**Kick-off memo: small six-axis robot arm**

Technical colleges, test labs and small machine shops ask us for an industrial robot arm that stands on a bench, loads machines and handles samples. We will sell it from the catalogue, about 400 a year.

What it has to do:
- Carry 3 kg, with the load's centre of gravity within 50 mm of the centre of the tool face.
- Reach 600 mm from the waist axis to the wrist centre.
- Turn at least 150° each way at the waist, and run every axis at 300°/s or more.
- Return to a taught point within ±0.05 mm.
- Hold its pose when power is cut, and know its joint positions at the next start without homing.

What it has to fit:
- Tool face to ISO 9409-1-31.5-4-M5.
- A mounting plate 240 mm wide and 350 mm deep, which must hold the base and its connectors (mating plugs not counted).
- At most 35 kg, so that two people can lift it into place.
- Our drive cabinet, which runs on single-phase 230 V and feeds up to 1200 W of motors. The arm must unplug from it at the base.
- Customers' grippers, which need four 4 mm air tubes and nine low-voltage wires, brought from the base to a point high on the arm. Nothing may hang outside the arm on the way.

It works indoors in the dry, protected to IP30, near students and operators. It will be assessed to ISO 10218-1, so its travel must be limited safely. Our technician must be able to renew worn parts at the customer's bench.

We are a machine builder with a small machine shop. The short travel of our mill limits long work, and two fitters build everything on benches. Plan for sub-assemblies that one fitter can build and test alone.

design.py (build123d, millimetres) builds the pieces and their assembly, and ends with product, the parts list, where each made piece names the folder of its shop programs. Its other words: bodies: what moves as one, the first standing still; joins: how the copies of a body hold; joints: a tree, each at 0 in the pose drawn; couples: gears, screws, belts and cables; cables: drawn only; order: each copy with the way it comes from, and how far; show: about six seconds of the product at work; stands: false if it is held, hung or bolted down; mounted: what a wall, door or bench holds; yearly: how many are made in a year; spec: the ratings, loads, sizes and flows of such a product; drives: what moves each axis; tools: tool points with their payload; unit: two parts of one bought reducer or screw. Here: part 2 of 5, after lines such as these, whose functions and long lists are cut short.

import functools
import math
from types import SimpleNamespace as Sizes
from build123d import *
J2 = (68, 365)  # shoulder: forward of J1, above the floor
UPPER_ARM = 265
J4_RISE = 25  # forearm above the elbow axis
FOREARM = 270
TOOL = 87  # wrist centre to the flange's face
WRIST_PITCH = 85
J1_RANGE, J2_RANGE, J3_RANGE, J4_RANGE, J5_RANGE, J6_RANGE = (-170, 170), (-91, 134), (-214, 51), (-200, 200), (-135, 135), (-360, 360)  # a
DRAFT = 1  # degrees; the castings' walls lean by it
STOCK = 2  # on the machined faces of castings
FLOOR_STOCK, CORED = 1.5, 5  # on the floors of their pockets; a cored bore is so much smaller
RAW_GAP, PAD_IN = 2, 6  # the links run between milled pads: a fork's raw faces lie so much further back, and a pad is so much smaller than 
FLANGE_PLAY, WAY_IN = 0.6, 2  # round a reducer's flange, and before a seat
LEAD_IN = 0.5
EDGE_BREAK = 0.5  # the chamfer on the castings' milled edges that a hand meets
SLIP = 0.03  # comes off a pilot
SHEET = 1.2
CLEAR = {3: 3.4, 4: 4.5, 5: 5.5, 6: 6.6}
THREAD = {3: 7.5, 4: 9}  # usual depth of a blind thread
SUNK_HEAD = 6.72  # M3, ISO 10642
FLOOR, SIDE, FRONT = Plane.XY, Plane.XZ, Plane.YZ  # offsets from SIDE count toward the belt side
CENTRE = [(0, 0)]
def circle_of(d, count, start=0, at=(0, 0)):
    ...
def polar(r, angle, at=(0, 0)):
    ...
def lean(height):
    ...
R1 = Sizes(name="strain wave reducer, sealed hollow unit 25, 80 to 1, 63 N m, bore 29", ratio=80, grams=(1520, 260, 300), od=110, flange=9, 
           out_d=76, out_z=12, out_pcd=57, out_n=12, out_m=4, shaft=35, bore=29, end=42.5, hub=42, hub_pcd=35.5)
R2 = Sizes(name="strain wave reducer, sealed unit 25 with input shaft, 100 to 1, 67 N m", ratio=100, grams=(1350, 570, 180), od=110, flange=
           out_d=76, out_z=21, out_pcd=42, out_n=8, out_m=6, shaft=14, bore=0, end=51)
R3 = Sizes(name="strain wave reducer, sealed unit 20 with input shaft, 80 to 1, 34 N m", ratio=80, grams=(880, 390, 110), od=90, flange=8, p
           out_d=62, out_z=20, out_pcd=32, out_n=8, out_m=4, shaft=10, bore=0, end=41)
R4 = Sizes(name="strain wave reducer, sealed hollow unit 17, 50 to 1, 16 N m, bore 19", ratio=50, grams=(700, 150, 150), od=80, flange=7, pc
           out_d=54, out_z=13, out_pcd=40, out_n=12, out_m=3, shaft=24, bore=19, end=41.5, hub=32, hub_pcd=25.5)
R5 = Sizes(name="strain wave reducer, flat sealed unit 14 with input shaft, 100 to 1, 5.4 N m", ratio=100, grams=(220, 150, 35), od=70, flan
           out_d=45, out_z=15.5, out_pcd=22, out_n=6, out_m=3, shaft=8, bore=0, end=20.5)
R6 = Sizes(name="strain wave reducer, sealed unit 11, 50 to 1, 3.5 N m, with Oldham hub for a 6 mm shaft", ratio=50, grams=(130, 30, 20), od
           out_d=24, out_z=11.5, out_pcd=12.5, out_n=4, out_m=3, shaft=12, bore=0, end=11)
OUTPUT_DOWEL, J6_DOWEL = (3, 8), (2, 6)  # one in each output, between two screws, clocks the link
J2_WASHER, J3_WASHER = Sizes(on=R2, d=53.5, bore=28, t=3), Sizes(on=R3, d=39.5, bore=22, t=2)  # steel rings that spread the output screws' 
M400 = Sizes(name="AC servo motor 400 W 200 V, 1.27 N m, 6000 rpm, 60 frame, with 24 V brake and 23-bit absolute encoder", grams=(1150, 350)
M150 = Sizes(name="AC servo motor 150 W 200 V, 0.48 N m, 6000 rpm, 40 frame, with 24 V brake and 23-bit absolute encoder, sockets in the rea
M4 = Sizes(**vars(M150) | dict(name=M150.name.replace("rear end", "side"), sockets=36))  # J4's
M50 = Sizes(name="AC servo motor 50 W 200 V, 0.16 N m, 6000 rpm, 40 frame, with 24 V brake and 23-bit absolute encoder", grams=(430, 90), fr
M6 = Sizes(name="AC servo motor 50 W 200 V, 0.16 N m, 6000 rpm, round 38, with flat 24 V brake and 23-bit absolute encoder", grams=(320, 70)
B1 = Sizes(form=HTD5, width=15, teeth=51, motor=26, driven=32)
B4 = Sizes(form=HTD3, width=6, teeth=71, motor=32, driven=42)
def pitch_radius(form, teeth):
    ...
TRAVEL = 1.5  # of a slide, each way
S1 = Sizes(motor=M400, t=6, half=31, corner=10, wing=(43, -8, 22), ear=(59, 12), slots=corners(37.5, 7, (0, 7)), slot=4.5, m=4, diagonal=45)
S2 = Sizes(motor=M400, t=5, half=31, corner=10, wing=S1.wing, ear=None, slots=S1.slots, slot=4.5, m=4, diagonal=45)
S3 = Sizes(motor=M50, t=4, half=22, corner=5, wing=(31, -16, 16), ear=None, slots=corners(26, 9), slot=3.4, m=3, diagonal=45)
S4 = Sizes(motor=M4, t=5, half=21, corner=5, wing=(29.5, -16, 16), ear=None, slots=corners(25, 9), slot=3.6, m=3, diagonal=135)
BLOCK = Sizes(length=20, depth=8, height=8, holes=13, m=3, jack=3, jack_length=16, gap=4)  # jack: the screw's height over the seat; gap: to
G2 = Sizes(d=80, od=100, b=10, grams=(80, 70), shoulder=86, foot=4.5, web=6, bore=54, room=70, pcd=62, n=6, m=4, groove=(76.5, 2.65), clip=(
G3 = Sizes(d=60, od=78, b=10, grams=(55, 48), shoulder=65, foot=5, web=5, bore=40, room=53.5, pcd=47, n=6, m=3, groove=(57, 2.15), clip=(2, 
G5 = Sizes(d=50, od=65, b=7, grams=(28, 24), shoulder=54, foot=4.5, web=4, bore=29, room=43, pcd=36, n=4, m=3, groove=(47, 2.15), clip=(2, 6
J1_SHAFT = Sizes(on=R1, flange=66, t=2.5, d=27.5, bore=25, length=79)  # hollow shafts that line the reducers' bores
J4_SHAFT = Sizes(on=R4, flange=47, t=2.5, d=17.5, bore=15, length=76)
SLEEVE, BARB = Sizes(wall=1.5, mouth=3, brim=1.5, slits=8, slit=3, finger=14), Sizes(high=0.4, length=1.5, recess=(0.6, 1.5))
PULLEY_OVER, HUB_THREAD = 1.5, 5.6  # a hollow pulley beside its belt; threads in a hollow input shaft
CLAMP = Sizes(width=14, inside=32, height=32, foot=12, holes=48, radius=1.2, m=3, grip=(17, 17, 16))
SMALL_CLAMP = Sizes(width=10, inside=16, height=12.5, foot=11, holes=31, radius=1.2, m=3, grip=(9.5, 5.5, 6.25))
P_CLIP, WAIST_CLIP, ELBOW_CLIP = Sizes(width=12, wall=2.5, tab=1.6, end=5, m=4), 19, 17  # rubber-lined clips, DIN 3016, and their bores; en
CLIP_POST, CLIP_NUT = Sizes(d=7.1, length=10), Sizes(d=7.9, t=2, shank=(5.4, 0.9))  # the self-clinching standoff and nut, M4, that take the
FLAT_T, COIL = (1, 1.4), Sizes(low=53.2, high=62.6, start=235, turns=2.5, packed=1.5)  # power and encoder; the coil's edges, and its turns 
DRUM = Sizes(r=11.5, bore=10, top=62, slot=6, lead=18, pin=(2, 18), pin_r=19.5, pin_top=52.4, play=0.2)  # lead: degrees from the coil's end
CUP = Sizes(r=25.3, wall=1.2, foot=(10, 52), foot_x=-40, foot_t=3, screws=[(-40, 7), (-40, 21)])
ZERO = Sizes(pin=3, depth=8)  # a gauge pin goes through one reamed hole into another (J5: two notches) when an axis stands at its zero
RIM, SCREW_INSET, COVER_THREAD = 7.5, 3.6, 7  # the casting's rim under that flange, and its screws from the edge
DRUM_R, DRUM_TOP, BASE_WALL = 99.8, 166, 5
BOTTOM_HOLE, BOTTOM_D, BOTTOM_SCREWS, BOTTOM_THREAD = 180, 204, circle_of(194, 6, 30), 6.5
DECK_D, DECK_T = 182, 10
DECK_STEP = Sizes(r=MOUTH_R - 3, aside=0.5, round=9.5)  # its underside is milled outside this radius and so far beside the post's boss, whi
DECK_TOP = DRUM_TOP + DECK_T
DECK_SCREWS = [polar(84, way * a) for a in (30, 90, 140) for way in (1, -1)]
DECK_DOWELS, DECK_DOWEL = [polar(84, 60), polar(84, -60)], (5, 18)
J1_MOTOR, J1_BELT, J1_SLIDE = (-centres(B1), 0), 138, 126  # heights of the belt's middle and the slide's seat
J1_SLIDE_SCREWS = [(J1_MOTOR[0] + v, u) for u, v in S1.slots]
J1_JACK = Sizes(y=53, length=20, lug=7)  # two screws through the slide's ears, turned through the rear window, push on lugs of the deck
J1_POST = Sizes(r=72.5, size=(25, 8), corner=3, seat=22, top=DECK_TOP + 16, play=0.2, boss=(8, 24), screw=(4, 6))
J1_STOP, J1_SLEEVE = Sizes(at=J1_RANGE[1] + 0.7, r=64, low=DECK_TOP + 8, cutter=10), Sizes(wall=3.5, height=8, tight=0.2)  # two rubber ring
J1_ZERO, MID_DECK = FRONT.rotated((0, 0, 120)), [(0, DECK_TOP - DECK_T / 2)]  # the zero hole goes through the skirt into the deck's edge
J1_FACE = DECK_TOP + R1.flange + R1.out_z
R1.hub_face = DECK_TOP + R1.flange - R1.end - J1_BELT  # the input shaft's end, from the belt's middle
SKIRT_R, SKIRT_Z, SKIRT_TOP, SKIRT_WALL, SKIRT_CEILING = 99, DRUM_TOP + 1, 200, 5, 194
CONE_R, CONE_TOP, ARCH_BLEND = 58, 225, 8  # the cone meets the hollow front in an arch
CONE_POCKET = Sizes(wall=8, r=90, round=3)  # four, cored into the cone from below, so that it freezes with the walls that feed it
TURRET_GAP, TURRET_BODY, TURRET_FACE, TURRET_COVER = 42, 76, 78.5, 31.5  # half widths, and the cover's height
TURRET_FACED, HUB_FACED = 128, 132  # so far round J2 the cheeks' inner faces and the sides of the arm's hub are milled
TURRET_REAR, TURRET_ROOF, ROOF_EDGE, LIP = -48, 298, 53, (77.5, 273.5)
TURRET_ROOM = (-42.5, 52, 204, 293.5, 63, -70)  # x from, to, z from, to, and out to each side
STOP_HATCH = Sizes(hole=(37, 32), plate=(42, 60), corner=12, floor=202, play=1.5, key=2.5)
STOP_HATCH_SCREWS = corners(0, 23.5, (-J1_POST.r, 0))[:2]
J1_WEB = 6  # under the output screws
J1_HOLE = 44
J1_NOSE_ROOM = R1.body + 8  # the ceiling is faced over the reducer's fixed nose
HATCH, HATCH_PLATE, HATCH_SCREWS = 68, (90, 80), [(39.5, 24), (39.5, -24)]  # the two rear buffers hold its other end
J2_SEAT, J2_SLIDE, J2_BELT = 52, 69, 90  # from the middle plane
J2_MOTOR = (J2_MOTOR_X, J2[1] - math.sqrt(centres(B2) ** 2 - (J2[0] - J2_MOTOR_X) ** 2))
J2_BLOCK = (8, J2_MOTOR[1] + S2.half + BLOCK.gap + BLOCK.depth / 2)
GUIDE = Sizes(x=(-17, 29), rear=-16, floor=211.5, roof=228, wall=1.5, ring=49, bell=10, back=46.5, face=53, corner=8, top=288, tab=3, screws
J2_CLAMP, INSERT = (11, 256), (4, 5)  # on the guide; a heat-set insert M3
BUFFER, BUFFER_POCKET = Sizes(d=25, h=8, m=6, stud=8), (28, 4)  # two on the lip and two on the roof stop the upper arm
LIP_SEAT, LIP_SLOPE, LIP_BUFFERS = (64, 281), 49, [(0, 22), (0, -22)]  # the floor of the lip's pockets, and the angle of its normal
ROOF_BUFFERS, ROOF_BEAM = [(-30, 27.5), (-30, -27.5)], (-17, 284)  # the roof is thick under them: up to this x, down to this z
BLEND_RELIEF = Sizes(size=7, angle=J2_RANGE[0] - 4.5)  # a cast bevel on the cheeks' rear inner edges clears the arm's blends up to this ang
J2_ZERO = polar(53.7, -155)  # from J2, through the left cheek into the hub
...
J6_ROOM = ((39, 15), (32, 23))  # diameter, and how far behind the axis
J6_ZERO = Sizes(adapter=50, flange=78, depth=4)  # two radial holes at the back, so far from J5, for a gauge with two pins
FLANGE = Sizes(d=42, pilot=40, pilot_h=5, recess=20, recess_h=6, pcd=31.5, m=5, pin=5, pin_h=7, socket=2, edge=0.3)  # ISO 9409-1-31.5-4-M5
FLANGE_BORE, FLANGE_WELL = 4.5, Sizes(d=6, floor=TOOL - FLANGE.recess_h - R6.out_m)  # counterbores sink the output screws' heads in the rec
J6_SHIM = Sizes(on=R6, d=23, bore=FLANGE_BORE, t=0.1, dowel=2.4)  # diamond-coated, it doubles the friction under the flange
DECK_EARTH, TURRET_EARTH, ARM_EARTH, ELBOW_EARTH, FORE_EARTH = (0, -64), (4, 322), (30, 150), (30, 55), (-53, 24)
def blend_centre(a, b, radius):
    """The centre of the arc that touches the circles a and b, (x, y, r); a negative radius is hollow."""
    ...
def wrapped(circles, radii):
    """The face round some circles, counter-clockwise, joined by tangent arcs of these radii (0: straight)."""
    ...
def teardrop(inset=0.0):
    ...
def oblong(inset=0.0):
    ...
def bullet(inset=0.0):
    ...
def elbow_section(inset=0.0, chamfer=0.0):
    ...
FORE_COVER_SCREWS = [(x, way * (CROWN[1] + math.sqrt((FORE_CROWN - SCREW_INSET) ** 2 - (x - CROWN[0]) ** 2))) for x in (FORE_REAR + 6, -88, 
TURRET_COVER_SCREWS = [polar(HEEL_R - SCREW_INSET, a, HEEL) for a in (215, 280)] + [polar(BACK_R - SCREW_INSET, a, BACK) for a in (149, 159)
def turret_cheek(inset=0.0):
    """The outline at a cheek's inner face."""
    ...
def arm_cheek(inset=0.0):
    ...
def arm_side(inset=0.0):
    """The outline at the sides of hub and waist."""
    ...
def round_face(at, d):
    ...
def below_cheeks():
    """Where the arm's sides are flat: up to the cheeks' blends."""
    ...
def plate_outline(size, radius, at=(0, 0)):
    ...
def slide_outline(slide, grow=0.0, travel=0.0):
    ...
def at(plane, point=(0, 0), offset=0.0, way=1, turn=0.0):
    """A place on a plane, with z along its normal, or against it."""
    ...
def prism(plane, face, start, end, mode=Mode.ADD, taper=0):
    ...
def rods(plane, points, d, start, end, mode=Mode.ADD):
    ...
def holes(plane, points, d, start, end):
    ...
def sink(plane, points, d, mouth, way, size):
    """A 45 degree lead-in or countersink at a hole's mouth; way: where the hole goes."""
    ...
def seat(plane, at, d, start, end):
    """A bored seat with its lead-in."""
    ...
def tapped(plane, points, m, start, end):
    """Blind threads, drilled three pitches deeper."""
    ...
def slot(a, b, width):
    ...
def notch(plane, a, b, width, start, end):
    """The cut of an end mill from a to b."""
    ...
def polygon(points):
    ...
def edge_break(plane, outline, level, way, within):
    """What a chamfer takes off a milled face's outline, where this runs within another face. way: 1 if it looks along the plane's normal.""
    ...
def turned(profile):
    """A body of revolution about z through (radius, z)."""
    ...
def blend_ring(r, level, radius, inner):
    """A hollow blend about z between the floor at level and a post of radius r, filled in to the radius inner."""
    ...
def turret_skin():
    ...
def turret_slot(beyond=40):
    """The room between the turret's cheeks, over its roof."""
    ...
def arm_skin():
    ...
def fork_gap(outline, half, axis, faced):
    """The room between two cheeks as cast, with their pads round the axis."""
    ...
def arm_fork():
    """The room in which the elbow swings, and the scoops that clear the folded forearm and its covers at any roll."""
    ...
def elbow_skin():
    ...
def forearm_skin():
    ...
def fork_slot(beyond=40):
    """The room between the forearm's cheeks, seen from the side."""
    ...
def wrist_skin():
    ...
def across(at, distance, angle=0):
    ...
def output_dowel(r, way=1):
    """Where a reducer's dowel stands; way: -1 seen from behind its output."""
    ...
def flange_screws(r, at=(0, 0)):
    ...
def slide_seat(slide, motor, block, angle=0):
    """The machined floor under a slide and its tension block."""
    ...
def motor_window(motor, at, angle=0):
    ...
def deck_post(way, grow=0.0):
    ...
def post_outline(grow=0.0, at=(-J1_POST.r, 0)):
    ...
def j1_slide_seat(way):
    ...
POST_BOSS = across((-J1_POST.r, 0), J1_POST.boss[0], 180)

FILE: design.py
def deck_step():
    """What stays of the deck's raw underside, and hangs in the base's mouth."""
    return wrapped([(0, 0, DECK_STEP.r), (*POST_BOSS[0], J1_POST.boss[1] / 2 + DECK_STEP.aside)], [-DECK_STEP.round] * 2)


POST_FLOOR = DECK_TOP - J1_POST.seat


@functools.cache
def deck_casting():
    top, low, end = DECK_TOP + STOCK, DRUM_TOP - STOCK, J1_SLIDE - J1_JACK.lug
    with BuildPart() as deck:
        add(turned([(R1.body / 2 - 2.5, top), (DECK_D / 2, top), (DECK_D / 2 - 2 * lean(top - low), low), (R1.body / 2 - 2, low)]))
        for way in (1, -1):
            prism(FLOOR, deck_post(way, 1.5 * lean(low - end)), low, end, taper=1.5 * DRAFT)
        prism(FLOOR, slot(*POST_BOSS, J1_POST.boss[1]), low, POST_FLOOR - 2, taper=2 * DRAFT)
    return deck.part


def make_j1_deck():
    with BuildPart() as deck:
        add(deck_casting())
        holes(FLOOR, CENTRE, 2 * DECK_D, DECK_TOP, DECK_TOP + STOCK)
        for way in (1, -1):
            prism(FLOOR, j1_slide_seat(way), J1_SLIDE, J1_SLIDE - J1_JACK.lug, Mode.SUBTRACT)
        prism(FLOOR, Face(Wire.make_circle(DECK_D), [deck_step().outer_wire()]), DRUM_TOP, DRUM_TOP - STOCK, Mode.SUBTRACT)
        seat(FLOOR, (0, 0), R1.body, DECK_TOP, DRUM_TOP - STOCK)
        tapped(FLOOR, circle_of(R1.pcd, R1.n), R1.m, DECK_TOP, DRUM_TOP - STOCK - 2)
        holes(FLOOR, DECK_SCREWS, CLEAR[6], DECK_TOP, DRUM_TOP)
        holes(FLOOR, DECK_DOWELS, DECK_DOWEL[0] + SLIP, DECK_TOP, DRUM_TOP)
        prism(FLOOR, post_outline(J1_POST.play / 2), DECK_TOP, POST_FLOOR, Mode.SUBTRACT)
        holes(FRONT, MID_DECK, J1_POST.screw[0], -DECK_D / 2, -J1_POST.r - J1_POST.size[1])
        holes(J1_ZERO, MID_DECK, ZERO.pin, DECK_D / 2, DECK_D / 2 - ZERO.depth)
        holes(FLOOR, [DECK_EARTH], 4, DECK_TOP, DRUM_TOP - STOCK)
        tapped(FLOOR, J1_SLIDE_SCREWS, S1.m, J1_SLIDE, J1_SLIDE + THREAD[4])
    return deck.part


J2_SLIDE_SCREWS = [(J2_MOTOR[0] + u, J2_MOTOR[1] + v) for u, v in S2.slots]
J3_SLIDE_SCREWS = [(J3_MOTOR[0] + u, J3_MOTOR[1] + v) for u, v in S3.slots]
J4_SLIDE_SCREWS = [(J4_MOTOR[0] + u, J4_MOTOR[1] + v) for u, v in S4.slots]
J5_SLIDE_SCREWS = [(J5_MOTOR[0] + v, u) for u, v in S3.slots]
J2_BLOCK_SCREWS, J3_BLOCK_SCREWS, J5_BLOCK_SCREWS = across(J2_BLOCK, BLOCK.holes), across(J3_BLOCK, BLOCK.holes), across(J5_BLOCK, BLOCK.holes, 90)
J2_CLAMP_SCREWS, J5_CLAMP_SCREWS = across(J2_CLAMP, CLAMP.holes), across(J5_CLAMP, SMALL_CLAMP.holes, 90)
ELBOW_AXIS = (0, UPPER_ARM)
LIP_PLANE = Plane((LIP_SEAT[0], 0, LIP_SEAT[1]), (math.sin(math.radians(LIP_SLOPE)), 0, -math.cos(math.radians(LIP_SLOPE))), (math.cos(math.radians(LIP_SLOPE)), 0, math.sin(math.radians(LIP_SLOPE))))
J2_ZERO_HOLE, J3_ZERO_HOLE = (J2[0] + J2_ZERO[0], J2[1] + J2_ZERO[1]), (J3_ZERO[0], UPPER_ARM + J3_ZERO[1])


def lug_flank(way, aside, first, last):
    """Two points on a line along the J1 post when the turret has run to its stop, so far from its middle toward the lug."""
    angle = way * (180 - J1_STOP.at)
    return [polar(r, angle, polar(aside, angle - way * 90)) for r in (first, last)]


LUG_FACE = J1_POST.size[1] / 2 + J1_SLEEVE.wall
LUG_CUTS = [lug_flank(way, LUG_FACE - J1_STOP.cutter / 2, J1_STOP.r - J1_STOP.cutter, SKIRT_R - SKIRT_WALL - J1_STOP.cutter / 2 - 1) for way in (1, -1)]
LUG_END = [(r, 0) for r in (J1_STOP.r - 12, SKIRT_R - SKIRT_WALL - 11)]  # the path of the mill under it


def lug_outline(start):
    """The stop lug as cast, from this radius into the skirt."""
    sides = [lug_flank(way, LUG_FACE - FLOOR_STOCK, start, SKIRT_R - SKIRT_WALL + 2) for way in (1, -1)]
    return polygon(sides[1] + sides[0][::-1])


def stop_well():
    """The flat for the stop's hatch, open to the rear."""
    length, width = (v + 2 * STOP_HATCH.play for v in STOP_HATCH.plate)
    return plate_outline((2 * length, width), STOP_HATCH.corner + STOP_HATCH.play, (-J1_POST.r - length / 2, 0))


def cone_pockets():
    """A wall's thickness inside the cone: before the motor's room on each side of the stop lug, and behind it on each side of the stop's well."""
    p, slope = CONE_POCKET, (CONE_TOP - SKIRT_TOP) / (SKIRT_R - CONE_R)
    eaves = SKIRT_TOP + (SKIRT_R - p.r) * slope - p.wall * math.hypot(1, slope)
    front, rear, well = TURRET_ROOM[1] + p.wall, TURRET_ROOM[0] - p.wall, STOP_HATCH.plate[1] / 2 + STOP_HATCH.play + p.wall
    with BuildPart() as pockets:
        add(turned([(0, SKIRT_CEILING - 2 * p.round), (p.r, SKIRT_CEILING - 2 * p.round), (p.r, eaves), (CONE_R, eaves + (p.r - CONE_R) * slope), (0, CONE_TOP)]))
        with BuildSketch(FLOOR.offset(SKIRT_Z)):
            with Locations((front + SKIRT_R / 2, 0)):
                Rectangle(SKIRT_R, 2 * SKIRT_R)
            add(lug_outline(TURRET_ROOM[1]), mode=Mode.SUBTRACT)
            with Locations([(rear - SKIRT_R / 2, way * (well + SKIRT_R / 2)) for way in (1, -1)]):
                Rectangle(SKIRT_R, SKIRT_R)
        extrude(amount=CONE_TOP - SKIRT_Z, mode=Mode.INTERSECT)
        fillet(pockets.edges() - pockets.edges().group_by(Axis.Z)[0], p.round)
        split(bisect_by=FLOOR.offset(SKIRT_CEILING))
    return pockets.part


@functools.cache
def turret_casting():
    x0, x1, z0, z1, belt_side, cable_side = TURRET_ROOM
    outside = TURRET_FACE + STOCK
    with BuildPart() as turret:
        add(turret_skin())
        add(fork_gap(turret_slot(), TURRET_GAP, J2, TURRET_FACED), mode=Mode.SUBTRACT)
        for way in (1, -1):
            sink(SIDE, [polar(CHEEK_LOW, 90 - BLEND_RELIEF.angle, J2)], 2 * CHEEK_R, way * (TURRET_GAP + RAW_GAP), way, BLEND_RELIEF.size)
        add(turned([(0, SKIRT_Z - STOCK), (SKIRT_R - SKIRT_WALL, SKIRT_Z - STOCK), (SKIRT_R - SKIRT_WALL, SKIRT_CEILING - 3), (SKIRT_R - SKIRT_WALL - 3, SKIRT_CEILING), (0, SKIRT_CEILING)]), mode=Mode.SUBTRACT)
        add(cone_pockets(), mode=Mode.SUBTRACT)
        rods(FLOOR, CENTRE, J1_NOSE_ROOM - 4, SKIRT_CEILING - FLOOR_STOCK, SKIRT_CEILING)
        prism(FLOOR, lug_outline(J1_STOP.r), J1_STOP.low - FLOOR_STOCK, SKIRT_CEILING)
        with BuildSketch(mode=Mode.PRIVATE) as room:
            Polygon((x0, z0), (x1, z0), (x1, z1 - 13), (x1 - 13, z1), (ROOF_BEAM[0], z1), ROOF_BEAM, (x0, ROOF_BEAM[1]), align=None)
            fillet(room.vertices(), 4)
        prism(SIDE, room.face(), cable_side, belt_side, Mode.SUBTRACT)
        holes(FLOOR, CENTRE, J1_HOLE - CORED, SKIRT_CEILING - FLOOR_STOCK, z0)
        holes(FLOOR, CENTRE, HATCH, ROOF_BEAM[1] - 1, TURRET_ROOF)
        prism(FLOOR, stop_well(), STOP_HATCH.floor, CONE_TOP, Mode.SUBTRACT)
        prism(FLOOR, plate_outline(STOP_HATCH.hole, 8, (-J1_POST.r, 0)), SKIRT_CEILING - 1, STOP_HATCH.floor, Mode.SUBTRACT)
        for u, v in LIP_BUFFERS:  # their pockets run out at the front
            notch(LIP_PLANE, (u, v), (u + BUFFER.d / 2, v), BUFFER_POCKET[0], 0, 3 * BUFFER_POCKET[1])
        prism(SIDE, teardrop(RIM), J2_SLIDE + FLOOR_STOCK, outside, Mode.SUBTRACT)
        prism(SIDE, motor_window(M400, J2_MOTOR), belt_side - 9, outside, Mode.SUBTRACT)
        holes(SIDE, [J2], R2.od - CORED, J2_SEAT + STOCK, outside)
        holes(SIDE, [J2], R2.body - CORED, 0, outside)
        prism(SIDE, teardrop(RIM), -TURRET_GAP - G2.b, -outside, Mode.SUBTRACT)
        prism(SIDE, slot(*GUIDE.screws, 14), -TURRET_GAP - G2.b, -TURRET_GAP - G2.b - FLOOR_STOCK)
        prism(FRONT, polygon([(-cable_side, 221), (TURRET_BODY - 1, 228), (TURRET_BODY - 1, 240), (-cable_side, 240)]), J2_CLAMP[0] - 20, J2_CLAMP[0] + 12, Mode.SUBTRACT)  # the rim's edge is eased where the harness rises
        holes(SIDE, [J2], G2.od - CORED, 0, -outside)
    return turret.part


def make_turret():
    with BuildPart() as turret:
        add(turret_casting())
        holes(FLOOR, CENTRE, 3 * SKIRT_R, SKIRT_Z, SKIRT_Z - STOCK)
        chamfer(turret.faces().sort_by(Axis.Z)[0].edges(), EDGE_BREAK)
        holes(FLOOR, CENTRE, J1_NOSE_ROOM, SKIRT_CEILING - FLOOR_STOCK, SKIRT_CEILING)
        seat(FLOOR, (0, 0), R1.out_d, SKIRT_CEILING, J1_FACE)
        holes(FLOOR, CENTRE, J1_HOLE, J1_FACE, J1_FACE + J1_WEB)
        holes(FLOOR, CENTRE, J1_SHAFT.flange + 1, J1_FACE + J1_WEB, J1_FACE + J1_WEB + 4)
        holes(FLOOR, circle_of(R1.out_pcd, R1.out_n), CLEAR[R1.out_m], J1_FACE, J1_FACE + J1_WEB)
        holes(FLOOR, [output_dowel(R1)], OUTPUT_DOWEL[0] + SLIP, J1_FACE, J1_FACE + J1_WEB)
        notch(FLOOR, *LUG_END, 2 * J1_STOP.cutter, SKIRT_Z, J1_STOP.low)
        for cut in LUG_CUTS:
            notch(FLOOR, *cut, J1_STOP.cutter, SKIRT_Z, SKIRT_CEILING - 1)
        holes(J1_ZERO, MID_DECK, ZERO.pin, SKIRT_R + 1, SKIRT_R - SKIRT_WALL - 1)
        holes(FRONT, MID_DECK, STOP_HATCH.key, -SKIRT_R - 1, SKIRT_WALL + 1 - SKIRT_R)
        holes(FLOOR, STOP_HATCH_SCREWS, 3, STOP_HATCH.floor, SKIRT_CEILING)
        tapped(FLOOR, ROOF_BUFFERS, BUFFER.m, TURRET_ROOF, TURRET_ROOF - BUFFER.stud)
        tapped(LIP_PLANE, LIP_BUFFERS, BUFFER.m, 0, -BUFFER.stud - 1.5)
        tapped(FLOOR, HATCH_SCREWS, 3, TURRET_ROOF, TURRET_ROOF - COVER_THREAD)
        for way in (1, -1):
            prism(SIDE, teardrop(-1), way * TURRET_FACE, way * (TURRET_FACE + STOCK), Mode.SUBTRACT)  # the covers' faces
            tapped(SIDE, TURRET_COVER_SCREWS, 3, way * TURRET_FACE, way * (TURRET_FACE - COVER_THREAD))
        holes(SIDE, [J2], TURRET_FACED, -TURRET_GAP, TURRET_GAP)
        for way in (1, -1):
            add(edge_break(SIDE, turret_cheek, way * TURRET_GAP, -way, round_face(J2, TURRET_FACED)), mode=Mode.SUBTRACT)
        holes(SIDE, [J2], R2.od + FLANGE_PLAY, TURRET_FACE, J2_SEAT)
        seat(SIDE, J2, R2.body, J2_SEAT, TURRET_GAP)
        holes(SIDE, circle_of(R2.pcd, R2.n, 0, J2), R2.m, J2_SEAT, TURRET_GAP)
        prism(SIDE, slide_seat(S2, J2_MOTOR, J2_BLOCK), J2_SLIDE, TURRET_FACE, Mode.SUBTRACT)
        tapped(SIDE, J2_SLIDE_SCREWS, S2.m, J2_SLIDE, J2_SLIDE - THREAD[4])
        tapped(SIDE, J2_BLOCK_SCREWS, 3, J2_SLIDE, J2_SLIDE - THREAD[3])
        holes(SIDE, [J2], G2.od + WAY_IN, -TURRET_FACE, -TURRET_GAP - G2.b)
        seat(SIDE, J2, G2.od, -TURRET_GAP - G2.b, -TURRET_GAP)
        holes(SIDE, [J2_ZERO_HOLE], ZERO.pin, -TURRET_GAP - G2.b, -TURRET_GAP)
        prism(SIDE, slot(*GUIDE.screws, 17), -TURRET_GAP - G2.b, -TURRET_GAP - G2.b - FLOOR_STOCK, Mode.SUBTRACT)
        holes(SIDE, GUIDE.screws, 3, -TURRET_GAP - G2.b, -TURRET_GAP)
        holes(SIDE, [TURRET_EARTH], 4, -TURRET_GAP - G2.b, -TURRET_GAP)
    return turret.part


def waist_room():
    """It follows the scoops, a wall's thickness inside them."""
    half, top, slope = CHEEK_R - ARM_WALL - 1, J3_MOTOR[1] + M150.frame / 2 + 3, math.tan(math.radians(SCOOP_LEAN))
    narrow, peak = M150.frame / 2 + 3.5, half - (top - SCOOP_TIP) * slope
    with BuildSketch() as room:
        Polygon((HUB_ROOM[0] - 1, 5), (half, SCOOP_TIP), (peak, top), (-peak, top), (-narrow, top - (narrow - peak) / slope), (-narrow, SCOOP_TIP + 4), (-half, SCOOP_TIP - 12), (1 - HUB_ROOM[0], 5), align=None)
        fillet(room.vertices(), 4)
    return room.face()


def below_j3(r):
    return polar(r, J3_STOP.at, ELBOW_AXIS)


DOG_SLOT = [below_j3(r) for r in (R3.body / 2 - DOG.t / 2, DOG.slot - DOG.t / 2)]


def dog_boss(grow=0.0):
    width, end, _ = DOG.boss
    start = R3.od / 2 - 2
    return plate_outline((width + 2 * grow, end - start + 2 * grow), 6 + grow, below_j3((start + end) / 2))

@functools.cache
def arm_casting():
    outside, (hub, belt_side, cable_side) = ARM_FACE + STOCK, HUB_ROOM
    with BuildSketch() as crossing:  # the motor's room, and the harness's way into the cheek
        add(waist_room())
        with Locations((0, CHEEK_LOW)):
            Circle(ARM_WAY, mode=Mode.INTERSECT)
    with BuildSketch() as deep:
        add(oblong(RIM))
        with Locations((0, J3_BLOCK[1] + BLOCK.jack_length + 3)):
            Rectangle(2 * CHEEK_R, UPPER_ARM, align=(Align.CENTER, Align.MAX), mode=Mode.SUBTRACT)
    with BuildPart() as arm:
        add(arm_skin())
        add(arm_fork(), mode=Mode.SUBTRACT)
        holes(SIDE, CENTRE, 2 * hub, belt_side - FLOOR_STOCK, cable_side)
        with BuildSketch(mode=Mode.PRIVATE) as waist:
            add(waist_room())
            Circle(hub - 0.5, mode=Mode.SUBTRACT)
        prism(SIDE, waist.face(), ARM_WALL - WAIST_HALF, WAIST_HALF - ARM_WALL - 3, Mode.SUBTRACT)
        prism(SIDE, crossing.face(), J3_SLIDE - J3_SHELF, -ARM_GAP - G3.b - 8, Mode.SUBTRACT)
        with BuildPart(mode=Mode.PRIVATE) as throat:  # the rounded way from the waist into the left cheek
            add(at(SIDE, (0, CHEEK_LOW), way=-1) * blend_ring(ARM_WAY, WAIST_HALF - ARM_WALL, CHEEK_BLEND + ARM_WALL, 0))
            prism(SIDE, waist_room(), 0, -outside, Mode.INTERSECT)
        add(throat.part, mode=Mode.SUBTRACT)
        holes(SIDE, CENTRE, G2.bore - CORED, 0, -WAIST_HALF - STOCK)
        holes(SIDE, CENTRE, R2.out_d - CORED, J2_SEAT - R2.out_z + STOCK, WAIST_HALF + STOCK)
        prism(SIDE, oblong(RIM), J3_SLIDE + FLOOR_STOCK, outside, Mode.SUBTRACT)
        prism(SIDE, deep.face(), J3_SEAT + FLOOR_STOCK, outside, Mode.SUBTRACT)
        prism(SIDE, dog_boss(), J3_SEAT + FLOOR_STOCK, DOG.boss[2] + FLOOR_STOCK)
        prism(SIDE, motor_window(M150, J3_MOTOR), J3_SLIDE - J3_SHELF - 1, outside, Mode.SUBTRACT)
        holes(SIDE, [ELBOW_AXIS], R3.body - CORED, 0, outside)
        prism(SIDE, oblong(RIM), -ARM_GAP - G3.b, -outside, Mode.SUBTRACT)
        prism(SIDE, plate_outline(BRACKET.pad, 4, (BRACKET.end + 1, sum(BRACKET.z) / 2)), -ARM_GAP - G3.b, -BRACKET.seat)
        holes(SIDE, [ELBOW_AXIS], G3.od - CORED, 0, -outside)
    return arm.part


def make_upper_arm():
    output, ring = J2_SEAT - R2.out_z, G2.foot - TURRET_GAP
    with BuildPart() as arm:
        add(arm_casting())
        for way in (1, -1):
            holes(SIDE, [ELBOW_AXIS], 2 * UPPER_ARM, way * ARM_FACE, way * (ARM_FACE + STOCK))
            tapped(SIDE, ARM_COVER_SCREWS, 3, way * ARM_FACE, way * (ARM_FACE - COVER_THREAD))
            holes(SIDE, CENTRE, HUB_FACED, way * WAIST_HALF, way * (WAIST_HALF + STOCK))
        holes(SIDE, [ELBOW_AXIS], ARM_FACED, -ARM_GAP, ARM_GAP)
        for way in (1, -1):
            add(edge_break(SIDE, arm_cheek, way * ARM_GAP, -way, round_face(ELBOW_AXIS, ARM_FACED)), mode=Mode.SUBTRACT)
            add(edge_break(SIDE, arm_side, way * WAIST_HALF, way, below_cheeks()), mode=Mode.SUBTRACT)
        seat(SIDE, (0, 0), R2.out_d, WAIST_HALF, output)
        holes(SIDE, circle_of(R2.out_pcd, R2.out_n), CLEAR[R2.out_m], output, HUB_ROOM[1])
        holes(SIDE, [output_dowel(R2)], OUTPUT_DOWEL[0] + SLIP, output, HUB_ROOM[1])
        holes(SIDE, [J2_ZERO], ZERO.pin, -WAIST_HALF - 1, -WAIST_HALF + THREAD[3])
        seat(SIDE, (0, 0), G2.shoulder, -WAIST_HALF, ring)
        holes(SIDE, CENTRE, G2.bore, ring, HUB_ROOM[1])
        holes(SIDE, ring_screws(G2), G2.m, ring, HUB_ROOM[2])
        holes(SIDE, [ELBOW_AXIS], R3.od + FLANGE_PLAY, ARM_FACE, J3_SEAT)
        seat(SIDE, ELBOW_AXIS, R3.body, J3_SEAT, ARM_GAP)
        holes(SIDE, flange_screws(R3, ELBOW_AXIS), R3.m, J3_SEAT, ARM_GAP)
        prism(SIDE, dog_boss(1), DOG.boss[2], DOG.boss[2] + FLOOR_STOCK, Mode.SUBTRACT)
        notch(SIDE, *DOG_SLOT, DOG.t + DOG.play, DOG.boss[2], ARM_GAP)
        tapped(SIDE, [below_j3(DOG.screw)], 4, DOG.boss[2], DOG.boss[2] - THREAD[4])
        prism(SIDE, slide_seat(S3, J3_MOTOR, J3_BLOCK), J3_SLIDE, ARM_FACE, Mode.SUBTRACT)
        tapped(SIDE, J3_SLIDE_SCREWS + J3_BLOCK_SCREWS, 3, J3_SLIDE, J3_SLIDE - THREAD[3])
        seat(SIDE, ELBOW_AXIS, G3.od, -ARM_GAP - G3.b, -ARM_GAP)
        holes(SIDE, [J3_ZERO_HOLE], ZERO.pin, -ARM_GAP - G3.b, -ARM_GAP)
        tapped(SIDE, BRACKET.screws, 3, -BRACKET.seat, THREAD[3] - BRACKET.seat)
        tapped(SIDE, [ARM_EARTH], 4, -ARM_GAP - G3.b, -ARM_GAP - G3.b + THREAD[4])
    return arm.part


J3_OUTPUT, J3_RING = J3_SEAT - R3.out_z, G3.foot - ARM_GAP
J4_AXIS = (0, J4_RISE)
RIB_FACE = SHIELD.x + SHIELD.t
DOG_REACH = J3_STOP.over + math.degrees(math.asin((DOG.t + J3_STOP.buffer) / 2 / J3_STOP.r))
J3_BUFFER_ANGLES = J3_STOP.at + J3_RANGE[0] - DOG_REACH, J3_STOP.at + J3_RANGE[1] + DOG_REACH
J3_BUFFERS = [polar(J3_STOP.r, a) for a in J3_BUFFER_ANGLES]
J4_DRAW_AT = (J4_SLIDE - S4.t / 2, 0)
J4_DRAW_SEAT = ELBOW_LOW + lean(J4_DRAW_AT[0])


def dog_groove():
    with BuildSketch() as groove:
        SlotArc(Edge.make_circle(J3_STOP.r, start_angle=J3_BUFFER_ANGLES[0], end_angle=J3_BUFFER_ANGLES[1]), J3_STOP.groove)
    return groove.face()


def rib_face():
    return plate_outline((RIB.y[1] - RIB.y[0] + 12, 20), 9.5, (sum(RIB.y) / 2, RIB.high - 10))


@functools.cache
def elbow_casting():
    rear, wall = ELBOW_REAR - STOCK, J4_SEAT - J4_WALL
    with BuildPart() as room:
        prism(FRONT, elbow_section(ELBOW_WALL), rear, ELBOW_FRONT - ELBOW_WALL)
        rods(FRONT, [J4_AXIS], R4.od + 2 * ELBOW_WALL + 6, wall, ELBOW_FRONT, Mode.SUBTRACT)  # the reducer's boss
        prism(FRONT, plate_outline((2 * ELBOW_HALF, ELBOW_TOP), 5, (0, J4_RISE + ELBOW_TOP / 2)), wall, ELBOW_FRONT, Mode.SUBTRACT)
        holes(SIDE, CENTRE, 2 * J3_STOP.r + J3_STOP.groove + 10, ELBOW_HALF, J3_OUTPUT - J3_WEB - 1)  # the bosses on J3
        holes(SIDE, CENTRE, G3.shoulder + 4, -ELBOW_HALF, J3_RING + J3_RING_WEB)
        for way in (1, -1):  # the motor's shelves
            prism(FRONT, plate_outline((32, 48), 4, (way * (M4.frame / 2 + 17), J4_MOTOR[1] - 8)), J4_SLIDE - FLOOR_STOCK, J4_SLIDE + J4_SHELF, Mode.SUBTRACT)
        prism(FRONT, plate_outline((RIB.y[1] - RIB.y[0], ELBOW_TOP), 4, (sum(RIB.y) / 2, RIB.low + ELBOW_TOP / 2)), RIB_FACE - FLOOR_STOCK, RIB_FACE + RIB.t, Mode.SUBTRACT)
        holes(FRONT, ELBOW_SCREWS, 10, rear, ELBOW_REAR + 12)
    with BuildPart() as elbow:
        add(elbow_skin())
        add(room.part, mode=Mode.SUBTRACT)
        holes(FRONT, [J4_AXIS], R4.body - CORED, wall, ELBOW_FRONT + STOCK)
        holes(FRONT, [J4_AXIS], R4.od - CORED, J4_SEAT + STOCK, ELBOW_FRONT + STOCK)
    return elbow.part


def j4_slide_seat():
    return Pos(*J4_MOTOR) * plate_outline((2 * S4.wing[0] + 5, 2 * S4.half + 4), 9.5)


def make_elbow_housing():
    with BuildPart() as elbow:
        add(elbow_casting())
        holes(FRONT, CENTRE, 4 * ELBOW_TOP, ELBOW_REAR, ELBOW_REAR - STOCK)
        holes(FRONT, CENTRE, 4 * ELBOW_TOP, ELBOW_FRONT, ELBOW_FRONT + STOCK)
        tapped(FRONT, ELBOW_SCREWS, 3, ELBOW_REAR, ELBOW_REAR + COVER_THREAD)
        prism(FRONT, j4_slide_seat(), J4_SLIDE, J4_SLIDE - FLOOR_STOCK, Mode.SUBTRACT)
        holes(FRONT, J4_SLIDE_SCREWS, S4.m, J4_SLIDE, J4_SLIDE + J4_SHELF)
        holes(FLOOR, [J4_DRAW_AT], CLEAR[3], ELBOW_LOW, ELBOW_LOW + ELBOW_WALL + 1)
        sink(FLOOR, [J4_DRAW_AT], CLEAR[3], J4_DRAW_SEAT - 0.1, 1, (SUNK_HEAD - CLEAR[3]) / 2 + 0.1)
        prism(FRONT, rib_face(), RIB_FACE, RIB_FACE - FLOOR_STOCK, Mode.SUBTRACT)
        holes(FRONT, [(J4_ZERO.r, J4_RISE)], ZERO.pin, ELBOW_FRONT, ELBOW_FRONT - ZERO.depth)
        holes(FRONT, SHIELD.screws + [ELBOW_EARTH], 4, RIB_FACE, RIB_FACE + RIB.t)
        holes(FRONT, [J4_AXIS], R4.od + WAY_IN, ELBOW_FRONT, J4_SEAT)
        seat(FRONT, J4_AXIS, R4.body, J4_SEAT, J4_SEAT - J4_WALL)
        holes(FRONT, circle_of(R4.pcd, R4.n, 0, J4_AXIS), R4.m, J4_SEAT, J4_SEAT - J4_WALL)
        for way in (1, -1):
            holes(SIDE, CENTRE, ARM_FACED, way * ELBOW_SIDE, way * ARM_FACE)
        holes(SIDE, CENTRE, R3.out_d, ELBOW_SIDE, J3_OUTPUT)
        holes(SIDE, circle_of(R3.out_pcd, R3.out_n), CLEAR[R3.out_m], J3_OUTPUT, J3_OUTPUT - J3_WEB)
        holes(SIDE, [output_dowel(R3)], OUTPUT_DOWEL[0] + SLIP, J3_OUTPUT, J3_OUTPUT - J3_WEB)
        prism(SIDE, dog_groove(), ELBOW_HALF, ELBOW_HALF - J3_STOP.depth, Mode.SUBTRACT)
        holes(SIDE, J3_BUFFERS, J3_STOP.buffer - J3_STOP.tight, ELBOW_HALF, ELBOW_HALF - J3_STOP.depth)
        holes(SIDE, [J3_ZERO], ZERO.pin, -ELBOW_HALF, -ELBOW_HALF + THREAD[3])
        holes(SIDE, CENTRE, G3.shoulder, -ELBOW_SIDE, J3_RING)
        holes(SIDE, CENTRE, G3.bore, J3_RING, J3_OUTPUT - J3_WEB)
        holes(SIDE, ring_screws(G3), G3.m, J3_RING, J3_RING + J3_RING_WEB)
        for d, way in ((R3.out_d, 1), (G3.shoulder, -1)):
            sink(SIDE, CENTRE, d, way * ELBOW_SIDE, -way, LEAD_IN)
    return elbow.part


J4_OUTPUT = J4_FACE - FOREARM
J4_RELIEF = [(FORE_REAR - J4_ZERO.relief, 0), (NECK_FROM + NECK_FLANGE + J4_ZERO.relief / 2, 0)]
J5_NOTCH = [(J5_ZERO[0], J5_ZERO[1] - 2 * ZERO.pin), J5_ZERO]


def cup_foot(grow=0.0):
    return plate_outline([v + 2 * grow for v in CUP.foot], 4 + grow, (CUP.foot_x, 0))


@functools.cache
def forearm_casting():
    outside, rear, front = FORE_FACE + STOCK, FORE_REAR + RIM - 1, FORK_ROOT - ROOT_WALL
    with BuildPart() as forearm:
        add(forearm_skin())
        prism(SIDE, fork_slot(), -FORK_GAP, FORK_GAP, Mode.SUBTRACT)
        for way in (1, -1):
            rods(SIDE, CENTRE, 2 * NOSE_R - 1, way * FORK_GAP, way * (FORK_GAP - FLOOR_STOCK))
        with BuildSketch(mode=Mode.PRIVATE) as room:
            half = [(rear, FORE_HALF - FORE_WALL), (front - (FORE_HALF - FORE_WALL - ROOT_HALF) - 2, FORE_HALF - FORE_WALL), (front, ROOT_HALF - 2)]
            Polygon(*[(x, -z) for x, z in half], *half[::-1], align=None)
            fillet(room.vertices(), 5)
        prism(SIDE, room.face(), J5_SEAT - 6.5, -FORK_GAP - G5.b - 0.5, Mode.SUBTRACT)
        holes(FRONT, CENTRE, 2 * (NECK_R[1] - 7), J4_OUTPUT + J4_WEB + 1, rear + 6)
        holes(FRONT, CENTRE, J4_HOLE - 4, NECK_FROM - STOCK, rear)
        holes(FRONT, CENTRE, ROOT_HOLE, front, FORK_ROOT)
        prism(SIDE, bullet(RIM), J5_SEAT + FLOOR_STOCK, outside, Mode.SUBTRACT)
        prism(SIDE, motor_window(M50, J5_MOTOR, -90), 0, outside, Mode.SUBTRACT)
        holes(SIDE, CENTRE, R5.body - CORED, 0, outside)
        prism(SIDE, bullet(RIM), -FORK_GAP - G5.b, -outside, Mode.SUBTRACT)
        prism(SIDE, cup_foot(0.5), -FORK_GAP - G5.b, -FORK_GAP - G5.b - FLOOR_STOCK)
        holes(SIDE, CENTRE, G5.od - CORED, 0, -outside)
    return forearm.part


def make_forearm():
    with BuildPart() as forearm:
        add(forearm_casting())
        for way in (1, -1):
            holes(SIDE, CENTRE, 2 * FOREARM, way * FORE_FACE, way * (FORE_FACE + STOCK))
            tapped(SIDE, FORE_COVER_SCREWS, 3, way * FORE_FACE, way * (FORE_FACE - COVER_THREAD))
        holes(FRONT, CENTRE, 3 * NECK_R[0], NECK_FROM, NECK_FROM - STOCK)
        holes(FRONT, CENTRE, J4_ROOM, NECK_FROM, J4_OUTPUT - J4_PILOT)
        seat(FRONT, (0, 0), R4.out_d, J4_OUTPUT - J4_PILOT, J4_OUTPUT)
        holes(FRONT, CENTRE, J4_HOLE, J4_OUTPUT, J4_OUTPUT + J4_WEB)
        holes(FRONT, CENTRE, J4_SHAFT.flange + 1, J4_OUTPUT + J4_WEB, J4_OUTPUT + J4_WEB + 4)
        holes(FRONT, circle_of(R4.out_pcd, R4.out_n), CLEAR[R4.out_m], J4_OUTPUT, J4_OUTPUT + J4_WEB)
        holes(FRONT, [output_dowel(R4)], OUTPUT_DOWEL[0] + SLIP, J4_OUTPUT, J4_OUTPUT + J4_WEB)
        notch(SIDE, *J4_RELIEF, J4_ZERO.relief, -J4_ZERO.floor, -FORE_FACE)
        holes(FRONT, [(J4_ZERO.r, 0)], ZERO.pin, NECK_FROM, J4_RELIEF[1][0])
        holes(SIDE, CENTRE, FORK_FACED, -FORK_GAP, FORK_GAP)
        notch(SIDE, *J5_NOTCH, ZERO.pin, -FORE_FACE, -FORK_GAP)
        holes(FRONT, ROOT_SCREWS, 3, FORK_ROOT, FORK_ROOT - ROOT_WALL)
        holes(SIDE, CENTRE, R5.od + FLANGE_PLAY, FORE_FACE, J5_SEAT)
        seat(SIDE, (0, 0), R5.body, J5_SEAT, FORK_GAP)
        holes(SIDE, circle_of(R5.pcd, R5.n), R5.m, J5_SEAT, FORK_GAP)
        prism(SIDE, slide_seat(S3, J5_MOTOR, J5_BLOCK, -90), J5_SEAT, FORE_FACE, Mode.SUBTRACT)
        tapped(SIDE, J5_SLIDE_SCREWS + J5_BLOCK_SCREWS, 3, J5_SEAT, J5_SEAT - THREAD[3])
        holes(SIDE, CENTRE, G5.od + WAY_IN, -FORE_FACE, -FORK_GAP - G5.b)
        seat(SIDE, (0, 0), G5.od, -FORK_GAP - G5.b, -FORK_GAP)
        prism(SIDE, cup_foot(2), -FORK_GAP - G5.b, -FORK_GAP - G5.b - FLOOR_STOCK, Mode.SUBTRACT)
        holes(SIDE, J5_CLAMP_SCREWS + CUP.screws, 3, -FORK_GAP - G5.b, -FORK_GAP)
        holes(SIDE, [FORE_EARTH], 4, -FORK_GAP - G5.b, -FORK_GAP)
    return forearm.part


J5_OUTPUT, J5_RING = J5_SEAT - R5.out_z, G5.foot - FORK_GAP
J6_SCREWS = flange_screws(R6)
WRIST_NOTCH = [polar(-z, 180) for _, z in J5_NOTCH]  # under the forearm's when the tool points ahead


@functools.cache
def wrist_casting():
    with BuildPart() as wrist:
        add(wrist_skin())
        for d, behind in J6_ROOM:
            holes(FLOOR, CENTRE, d - CORED, -WRIST_NECK - STOCK, behind - STOCK)
        holes(SIDE, CENTRE, G5.bore - CORED, 0, -WRIST_HALF - STOCK)
        holes(SIDE, CENTRE, R5.out_d - CORED, J5_OUTPUT + STOCK, WRIST_HALF + STOCK)
    return wrist.part


def make_wrist_body():
    with BuildPart() as wrist:
        add(wrist_casting())
        for way in (1, -1):
            holes(SIDE, CENTRE, 3 * DISC_R, way * WRIST_HALF, way * (WRIST_HALF + STOCK))
        holes(FLOOR, CENTRE, 3 * DISC_R, -WRIST_NECK, -WRIST_NECK - STOCK)
        for d, behind in J6_ROOM:
            holes(FLOOR, CENTRE, d, -WRIST_NECK, behind)
        holes(FLOOR, CENTRE, J6_SPIGOT[0], -WRIST_NECK, J6_SPIGOT[1] + 0.5 - WRIST_NECK)
        holes(FLOOR, CENTRE, J6_GLAND[0], -WRIST_NECK, J6_GLAND[1] - WRIST_NECK)
        tapped(FLOOR, J6_SCREWS, R6.m, -WRIST_NECK, J6_THREAD - WRIST_NECK)
        seat(SIDE, (0, 0), R5.out_d, WRIST_HALF, J5_OUTPUT)
        holes(SIDE, circle_of(R5.out_pcd, R5.out_n), CLEAR[R5.out_m], J5_OUTPUT, J5_OUTPUT - J5_WEB)
        holes(SIDE, [output_dowel(R5)], OUTPUT_DOWEL[0] + SLIP, J5_OUTPUT, J5_OUTPUT - J5_WEB)
        notch(SIDE, *WRIST_NOTCH, ZERO.pin, -WRIST_HALF, ZERO.pin - WRIST_HALF)
        seat(SIDE, (0, 0), G5.shoulder, -WRIST_HALF, J5_RING)
        holes(SIDE, CENTRE, G5.bore, J5_RING, J5_OUTPUT - J5_WEB)
        tapped(SIDE, ring_screws(G5), G5.m, J5_RING, J5_RING + THREAD[3])
    return wrist.part


# ================================================================ turned pieces
def adapter_profile():
    room, spigot, outer, socket = J6_ROOM[0][0] / 2, (J6_SPIGOT[0] - SLIP) / 2, WRIST_NECK_D / 2, R6.body / 2
    back = WRIST_NECK - J6_SPIGOT[1]
    return [(room, back), (spigot - 0.4, back), (spigot, back + 0.4), (spigot, WRIST_NECK), (outer, WRIST_NECK), (outer, ADAPTER_END), (socket + LEAD_IN, ADAPTER_END), (socket, ADAPTER_END - LEAD_IN),
            (socket, J6_MOTOR + J6_WEB), (M6.pilot / 2, J6_MOTOR + J6_WEB), (M6.pilot / 2, J6_MOTOR), (room, J6_MOTOR)]


J6_SIDE_THREADS = [(FRONT.rotated((0, 0, angle)), [(0, level)]) for angles, level in ((J6_LOCKS, J6_LOCK), (J6_HUB.angles, J6_HUB.at)) for angle in angles]
J6_PLUGS = J6_SIDE_THREADS[len(J6_LOCKS):]


def make_j6_adapter():  # z runs along the tool from the wrist centre
    with BuildPart() as adapter:
        add(turned(adapter_profile()))
        holes(FLOOR, J6_SCREWS, CLEAR[R6.m], WRIST_NECK, ADAPTER_END)
        holes(FLOOR, circle_of(M6.pcd, M6.n), CLEAR[M6.m], J6_MOTOR, J6_MOTOR + J6_WEB)
        holes(FRONT, [(0, J6_ZERO.adapter)], ZERO.pin, -WRIST_NECK_D / 2, J6_ZERO.depth - WRIST_NECK_D / 2)
        for plane, points in J6_SIDE_THREADS:
            holes(plane, points, 3, R6.body / 2 - 1, WRIST_NECK_D / 2)
        for plane, points in J6_PLUGS:
            sink(plane, points, 3, WRIST_NECK_D / 2, -1, (SUNK_HEAD - 3) / 2)
        sink(FLOOR, circle_of(M6.pcd, M6.n), CLEAR[M6.m], J6_MOTOR + J6_WEB, -1, (SUNK_HEAD - CLEAR[M6.m]) / 2)
    return adapter.part


def flange_profile():
    f, back, face = FLANGE, J6_FACE - FLANGE.socket, J6_FACE + J6_SHIM.t
    pilot, shoulder = (f.pilot - 0.02) / 2, TOOL - f.pilot_h
    return [(FLANGE_BORE / 2, face), (R6.out_d / 2, face), (R6.out_d / 2, back + f.edge), (R6.out_d / 2 + f.edge, back), (f.d / 2 - f.edge, back), (f.d / 2, back + f.edge),
            (f.d / 2, shoulder - f.edge), (f.d / 2 - f.edge, shoulder), (pilot, shoulder), (pilot, TOOL - LEAD_IN), (pilot - LEAD_IN, TOOL),
            (f.recess / 2 + LEAD_IN, TOOL), (f.recess / 2, TOOL - LEAD_IN), (f.recess / 2, TOOL - f.recess_h), (FLANGE_BORE / 2, TOOL - f.recess_h)]


def make_tool_flange():  # its face, ISO 9409-1-31.5-4-M5
    with BuildPart() as flange:
        add(turned(flange_profile()))
        holes(FLOOR, circle_of(FLANGE.pcd, 4, 45), FLANGE.m, TOOL, J6_FACE - FLANGE.socket)
        holes(FLOOR, [(FLANGE.pcd / 2, 0)], FLANGE.pin, TOOL, TOOL - FLANGE.pin_h)
        holes(FLOOR, circle_of(R6.out_pcd, R6.out_n), CLEAR[R6.out_m], J6_FACE, TOOL)
        holes(FLOOR, [output_dowel(R6)], J6_DOWEL[0] + SLIP, J6_FACE, TOOL - FLANGE.recess_h)
        holes(FRONT, [(0, J6_ZERO.flange)], ZERO.pin, -FLANGE.d / 2, J6_ZERO.depth - FLANGE.d / 2)
        holes(FLOOR, circle_of(R6.out_pcd, R6.out_n), FLANGE_WELL.d, TOOL - FLANGE.recess_h, FLANGE_WELL.floor)
    return flange.part


def shaft_profile(shaft):
    bore, tube = shaft.bore / 2, shaft.d / 2
    return [(bore + 1.5, shaft.t), (shaft.flange / 2, shaft.t), (shaft.flange / 2, 0), (tube, 0), (tube, 0.4 - shaft.length), (tube - 0.4, -shaft.length), (bore + LEAD_IN, -shaft.length), (bore, LEAD_IN - shaft.length), (bore, shaft.t - 1.5)]


def hollow_shaft(shaft):
    with BuildPart() as tube:
        add(turned(shaft_profile(shaft)))
        holes(FLOOR, circle_of(shaft.on.out_pcd, shaft.on.out_n), CLEAR[shaft.on.out_m], 0, shaft.t)
    return tube.part


def make_j1_hollow_shaft():
    return hollow_shaft(J1_SHAFT)


def make_j4_hollow_shaft():
    return hollow_shaft(J4_SHAFT)


def ring_end(ring):
    return ring.b + ring.groove[1] + ring.tail


def ring_profile(ring):
    shoulder, journal, groove, end, web = (ring.shoulder - SLIP) / 2, (ring.d + 0.01) / 2, ring.groove[0] / 2, ring_end(ring), ring.web - ring.foot
    recess, floor = ring.bore / 2 + BARB.recess[0], BARB.recess[1] - ring.foot
    return [(recess, -ring.foot), (shoulder - LEAD_IN, -ring.foot), (shoulder, LEAD_IN - ring.foot), (shoulder, 0), (journal, 0), (journal, ring.b), (groove, ring.b), (groove, end - ring.tail),
            (journal, end - ring.tail), (journal, end - LEAD_IN), (journal - LEAD_IN, end), (ring.room / 2 + 1, end), (ring.room / 2, end - 1), (ring.room / 2, web), (ring.bore / 2, web),
            (ring.bore / 2, floor), (recess, floor)]


def ring_screws(ring):
    return circle_of(ring.pcd, ring.n, 45 * (ring.n == 4))


def bearing_ring(ring):
    with BuildPart() as stub:
        add(turned(ring_profile(ring)))
        holes(FLOOR, ring_screws(ring), CLEAR[ring.m], -ring.foot, ring.web - ring.foot)
    return stub.part


def make_j2_bearing_ring():
    return bearing_ring(G2)


def make_j3_bearing_ring():
    return bearing_ring(G3)


DRUM_PIN, DRUM_PIN_HOLE = [(DRUM.pin_r, 0)], DRUM.pin[0] - 0.02


def make_j5_bearing_ring():
    with BuildPart() as stub:
        add(bearing_ring(G5))
        holes(FLOOR, DRUM_PIN, DRUM_PIN_HOLE, -G5.foot, G5.web - G5.foot)
    return stub.part


def sleeve_profile(ring):
    seat_r, foot, end = ring.bore / 2 - SLIP, -ring.foot, ring_end(ring)
    bore, barb, behind = ring.bore / 2 - SLEEVE.wall, seat_r + BARB.high, BARB.length - ring.foot
    top, brim, flare = end + SLEEVE.wall, ring.d / 2 + SLEEVE.brim, SLEEVE.mouth
    return [(bore + 0.2, foot), (seat_r - 0.1, foot), (barb, foot + 0.9), (barb, behind - BARB.high), (seat_r, behind), (seat_r, end - flare), (seat_r + flare, end),
            (brim, end), (brim, top), (bore + flare + 1, top), (bore, top - flare - 1), (bore, foot + 0.2)]


def sleeve_slits(ring):
    return [[polar(ring.bore / 2 + way * SLEEVE.slit - SLEEVE.wall / 2, 360 * k / SLEEVE.slits) for way in (1, -1)] for k in range(SLEEVE.slits)]


def drum_profile():
    """J5's sleeve has the coil's drum in place of a mouth."""
    p, top, end = sleeve_profile(G5), DRUM.top - FORK_GAP, ring_end(G5)
    return [*p[:9], (DRUM.r, p[8][1]), (DRUM.r, top), (DRUM.bore, top), (DRUM.bore, end), (p[11][0], end + DRUM.bore - p[11][0]), p[11]]


DRUM_SLOT = [polar(r, 90 - WRIST_PITCH - COIL.start - 360 * COIL.turns - DRUM.lead) for r in (DRUM.r + DRUM.slot, DRUM.bore - DRUM.slot / 2)]


def cable_sleeve(ring, profile):
    with BuildPart() as sleeve:
        add(turned(profile))
        for slit in sleeve_slits(ring):
            notch(FLOOR, *slit, SLEEVE.slit, -ring.foot, SLEEVE.finger - ring.foot)
    return sleeve.part


def make_j2_cable_sleeve():
    return cable_sleeve(G2, sleeve_profile(G2))


def make_j3_cable_sleeve():
    return cable_sleeve(G3, sleeve_profile(G3))


def make_j5_cable_sleeve():
    with BuildPart() as sleeve:
        add(cable_sleeve(G5, drum_profile()))
        notch(FLOOR, *DRUM_SLOT, DRUM.slot, ring_end(G5) + SLEEVE.wall, DRUM.top - FORK_GAP)
        holes(FLOOR, DRUM_PIN, DRUM.pin[0] + DRUM.play, ring_end(G5), ring_end(G5) + SLEEVE.wall)
    return sleeve.part


def groove_circle(form, teeth):
    """The radius on which the centres of a pulley's round grooves lie."""
    return pitch_radius(form, teeth) - form.land - form.depth + form.groove / 2


def pulley_outline(form, teeth):
    """HTD: each round groove flares into the rounded tips beside it."""
    rim, centre, r, step = pitch_radius(form, teeth) - form.land, groove_circle(form, teeth), form.groove / 2, 360 / teeth
    tip = blend_centre((0, 0, rim), (centre, 0, -r), form.tip)
    flank, crest = tip + (Vector(centre, 0) - tip).normalized() * form.tip, tip.normalized() * rim
    other_flank, other_crest = Vector(flank.X, -flank.Y), Vector(crest.X, -crest.Y)
    groove = Edge.make_three_point_arc(other_flank, (centre - r, 0), flank)
    tooth = [Edge.make_tangent_arc(other_flank, -(groove % 0), other_crest), groove, Edge.make_tangent_arc(flank, groove % 1, crest),
             Edge.make_three_point_arc(crest, polar(rim, step / 2), other_crest.rotate(Axis.Z, step))]
    return Face(Wire([edge.rotate(Axis.Z, k * step) for k in range(teeth) for edge in tooth]))


def toothed(form, teeth):
    """A bought pulley's section, with plain round grooves."""
    with BuildSketch() as wheel:
        Circle(pitch_radius(form, teeth) - form.land)
        with PolarLocations(groove_circle(form, teeth), teeth):
            Circle(form.groove / 2, mode=Mode.SUBTRACT)
    return wheel.face()


def hollow_pulley(belt, reducer):  # z = 0 is the belt's middle
    top = belt.width / 2 + PULLEY_OVER
    with BuildPart() as pulley:
        prism(FLOOR, pulley_outline(belt.form, belt.driven), -top, top)
        holes(FLOOR, CENTRE, reducer.bore, -top, top)
        seat(FLOOR, (0, 0), reducer.hub, top, reducer.hub_face)
        holes(FLOOR, circle_of(reducer.hub_pcd, 6), CLEAR[3], -top, reducer.hub_face)
    return pulley.part

def make_j1_hollow_pulley():
    return hollow_pulley(B1, R1)


def make_j4_hollow_pulley():
    return hollow_pulley(B4, R4)


# ================================================================ plates and brackets
def motor_screws(motor, diagonal=45):
    return circle_of(motor.pcd, motor.n, diagonal)


def edge_threads(slide):
    """The threads for J1's jack screws and J4's draw screw: points on SIDE, from and to."""
    if slide is S1:
        return [(across((0, slide.t / 2), 2 * J1_JACK.y), slide.ear[1] - slide.wing[2], -slide.wing[2])]
    return [([(0, slide.t / 2)], slide.half, slide.motor.pilot / 2)] * (slide is S4)


def motor_slide(slide):
    with BuildPart() as plate:
        with BuildSketch():
            add(slide_outline(slide))
            Circle(slide.motor.pilot / 2 + 0.2, mode=Mode.SUBTRACT)
            with Locations(*slide.slots):
                SlotCenterToCenter(2 * TRAVEL, slide.slot, rotation=90, mode=Mode.SUBTRACT)
        extrude(amount=slide.t)
        holes(FLOOR, motor_screws(slide.motor, slide.diagonal), slide.motor.m, 0, slide.t)
        for points, start, end in edge_threads(slide):
            holes(SIDE, points, 3, start, end)
    return plate.part


def make_j1_motor_slide():
    return motor_slide(S1)


def make_j2_motor_slide():
    return motor_slide(S2)


def make_small_motor_slide():
    return motor_slide(S3)


def make_j4_motor_slide():
    return motor_slide(S4)


def make_j1_stop_post():
    with BuildPart() as post:
        prism(FLOOR, post_outline(at=(0, 0)), 0, J1_POST.top - POST_FLOOR)
    return post.part


def make_j1_stop_buffer():
    with BuildPart() as sleeve:
        prism(FLOOR, post_outline(J1_SLEEVE.wall, (0, 0)), 0, J1_SLEEVE.height)
        prism(FLOOR, post_outline(-J1_SLEEVE.tight / 2, (0, 0)), 0, J1_SLEEVE.height, Mode.SUBTRACT)
    return sleeve.part


def make_j3_stop_dog():  # x is the radius from J3, y the distance from the arm's middle plane
    (inner, outer), (step, back), (end, tab), face = DOG.nose, DOG.tail, DOG.tab, DOG.boss[2]
    tip, root, under_flange = ELBOW_HALF - J3_STOP.depth + 1, ARM_GAP + 0.5, J3_SEAT - 0.5
    with BuildPart() as dog:
        prism(FLOOR, polygon([(inner, tip), (outer, tip), (outer, root), (back, root), (back, face), (end, face), (end, face + tab), (step, face + tab), (step, under_flange), (inner, under_flange)]), 0, DOG.t)
        holes(SIDE, [(DOG.screw, DOG.t / 2)], CLEAR[4], -face, -face - tab)
    return dog.part


def washer_ring(ring):
    with BuildPart() as plate:
        rods(FLOOR, CENTRE, ring.d, 0, ring.t)
        holes(FLOOR, CENTRE, ring.bore, 0, ring.t)
        holes(FLOOR, circle_of(ring.on.out_pcd, ring.on.out_n), CLEAR[ring.on.out_m], 0, ring.t)
    return plate.part


def make_j2_washer_ring():
    return washer_ring(J2_WASHER)


def make_j3_washer_ring():
    return washer_ring(J3_WASHER)


def make_tension_block():
    with BuildPart() as block:
        Box(BLOCK.length, BLOCK.depth, BLOCK.height, align=(Align.CENTER, Align.CENTER, Align.MIN))
        holes(FLOOR, across((0, 0), BLOCK.holes), CLEAR[3], 0, BLOCK.height)
        holes(SIDE, [(0, BLOCK.jack)], BLOCK.m, -BLOCK.depth / 2, BLOCK.depth / 2)
    return block.part


def flat_plate(outline, screws, m, t=SHEET):
    with BuildPart() as plate:
        prism(FLOOR, outline, 0, t)
        holes(FLOOR, screws, CLEAR[m], 0, t)
    return plate.part


def make_bottom_plate():
    return flat_plate(Face(Wire.make_circle(BOTTOM_D / 2)), BOTTOM_SCREWS, 3)


def make_turret_hatch():
    with BuildPart() as hatch:
        add(flat_plate(plate_outline(HATCH_PLATE, 6), HATCH_SCREWS, 3))
        holes(FLOOR, ROOF_BUFFERS, CLEAR[BUFFER.m], 0, SHEET)
    return hatch.part


def make_j1_stop_hatch():
    return flat_plate(plate_outline(STOP_HATCH.plate, STOP_HATCH.corner, (-J1_POST.r, 0)), STOP_HATCH_SCREWS, 3)


def make_fork_plate():
    with BuildPart() as plate:
        add(flat_plate(plate_outline(ROOT_PLATE, 6), ROOT_SCREWS, 3, ROOT_PLATE_T))
        holes(FLOOR, CENTRE, J5_BUFFER.m, 0, ROOT_PLATE_T)
    return plate.part


def clip_size(bore):
    """A P-clip's outer radius, and from its middle to its screw."""
    return bore / 2 + P_CLIP.wall, bore / 2 + P_CLIP.wall + P_CLIP.end


ELBOW_CLIP_SCREW, POST_FACE = (ELBOW_CLAMP[0], ELBOW_CLAMP[1] - clip_size(ELBOW_CLIP)[1]), RIB_FACE - CLIP_POST.length
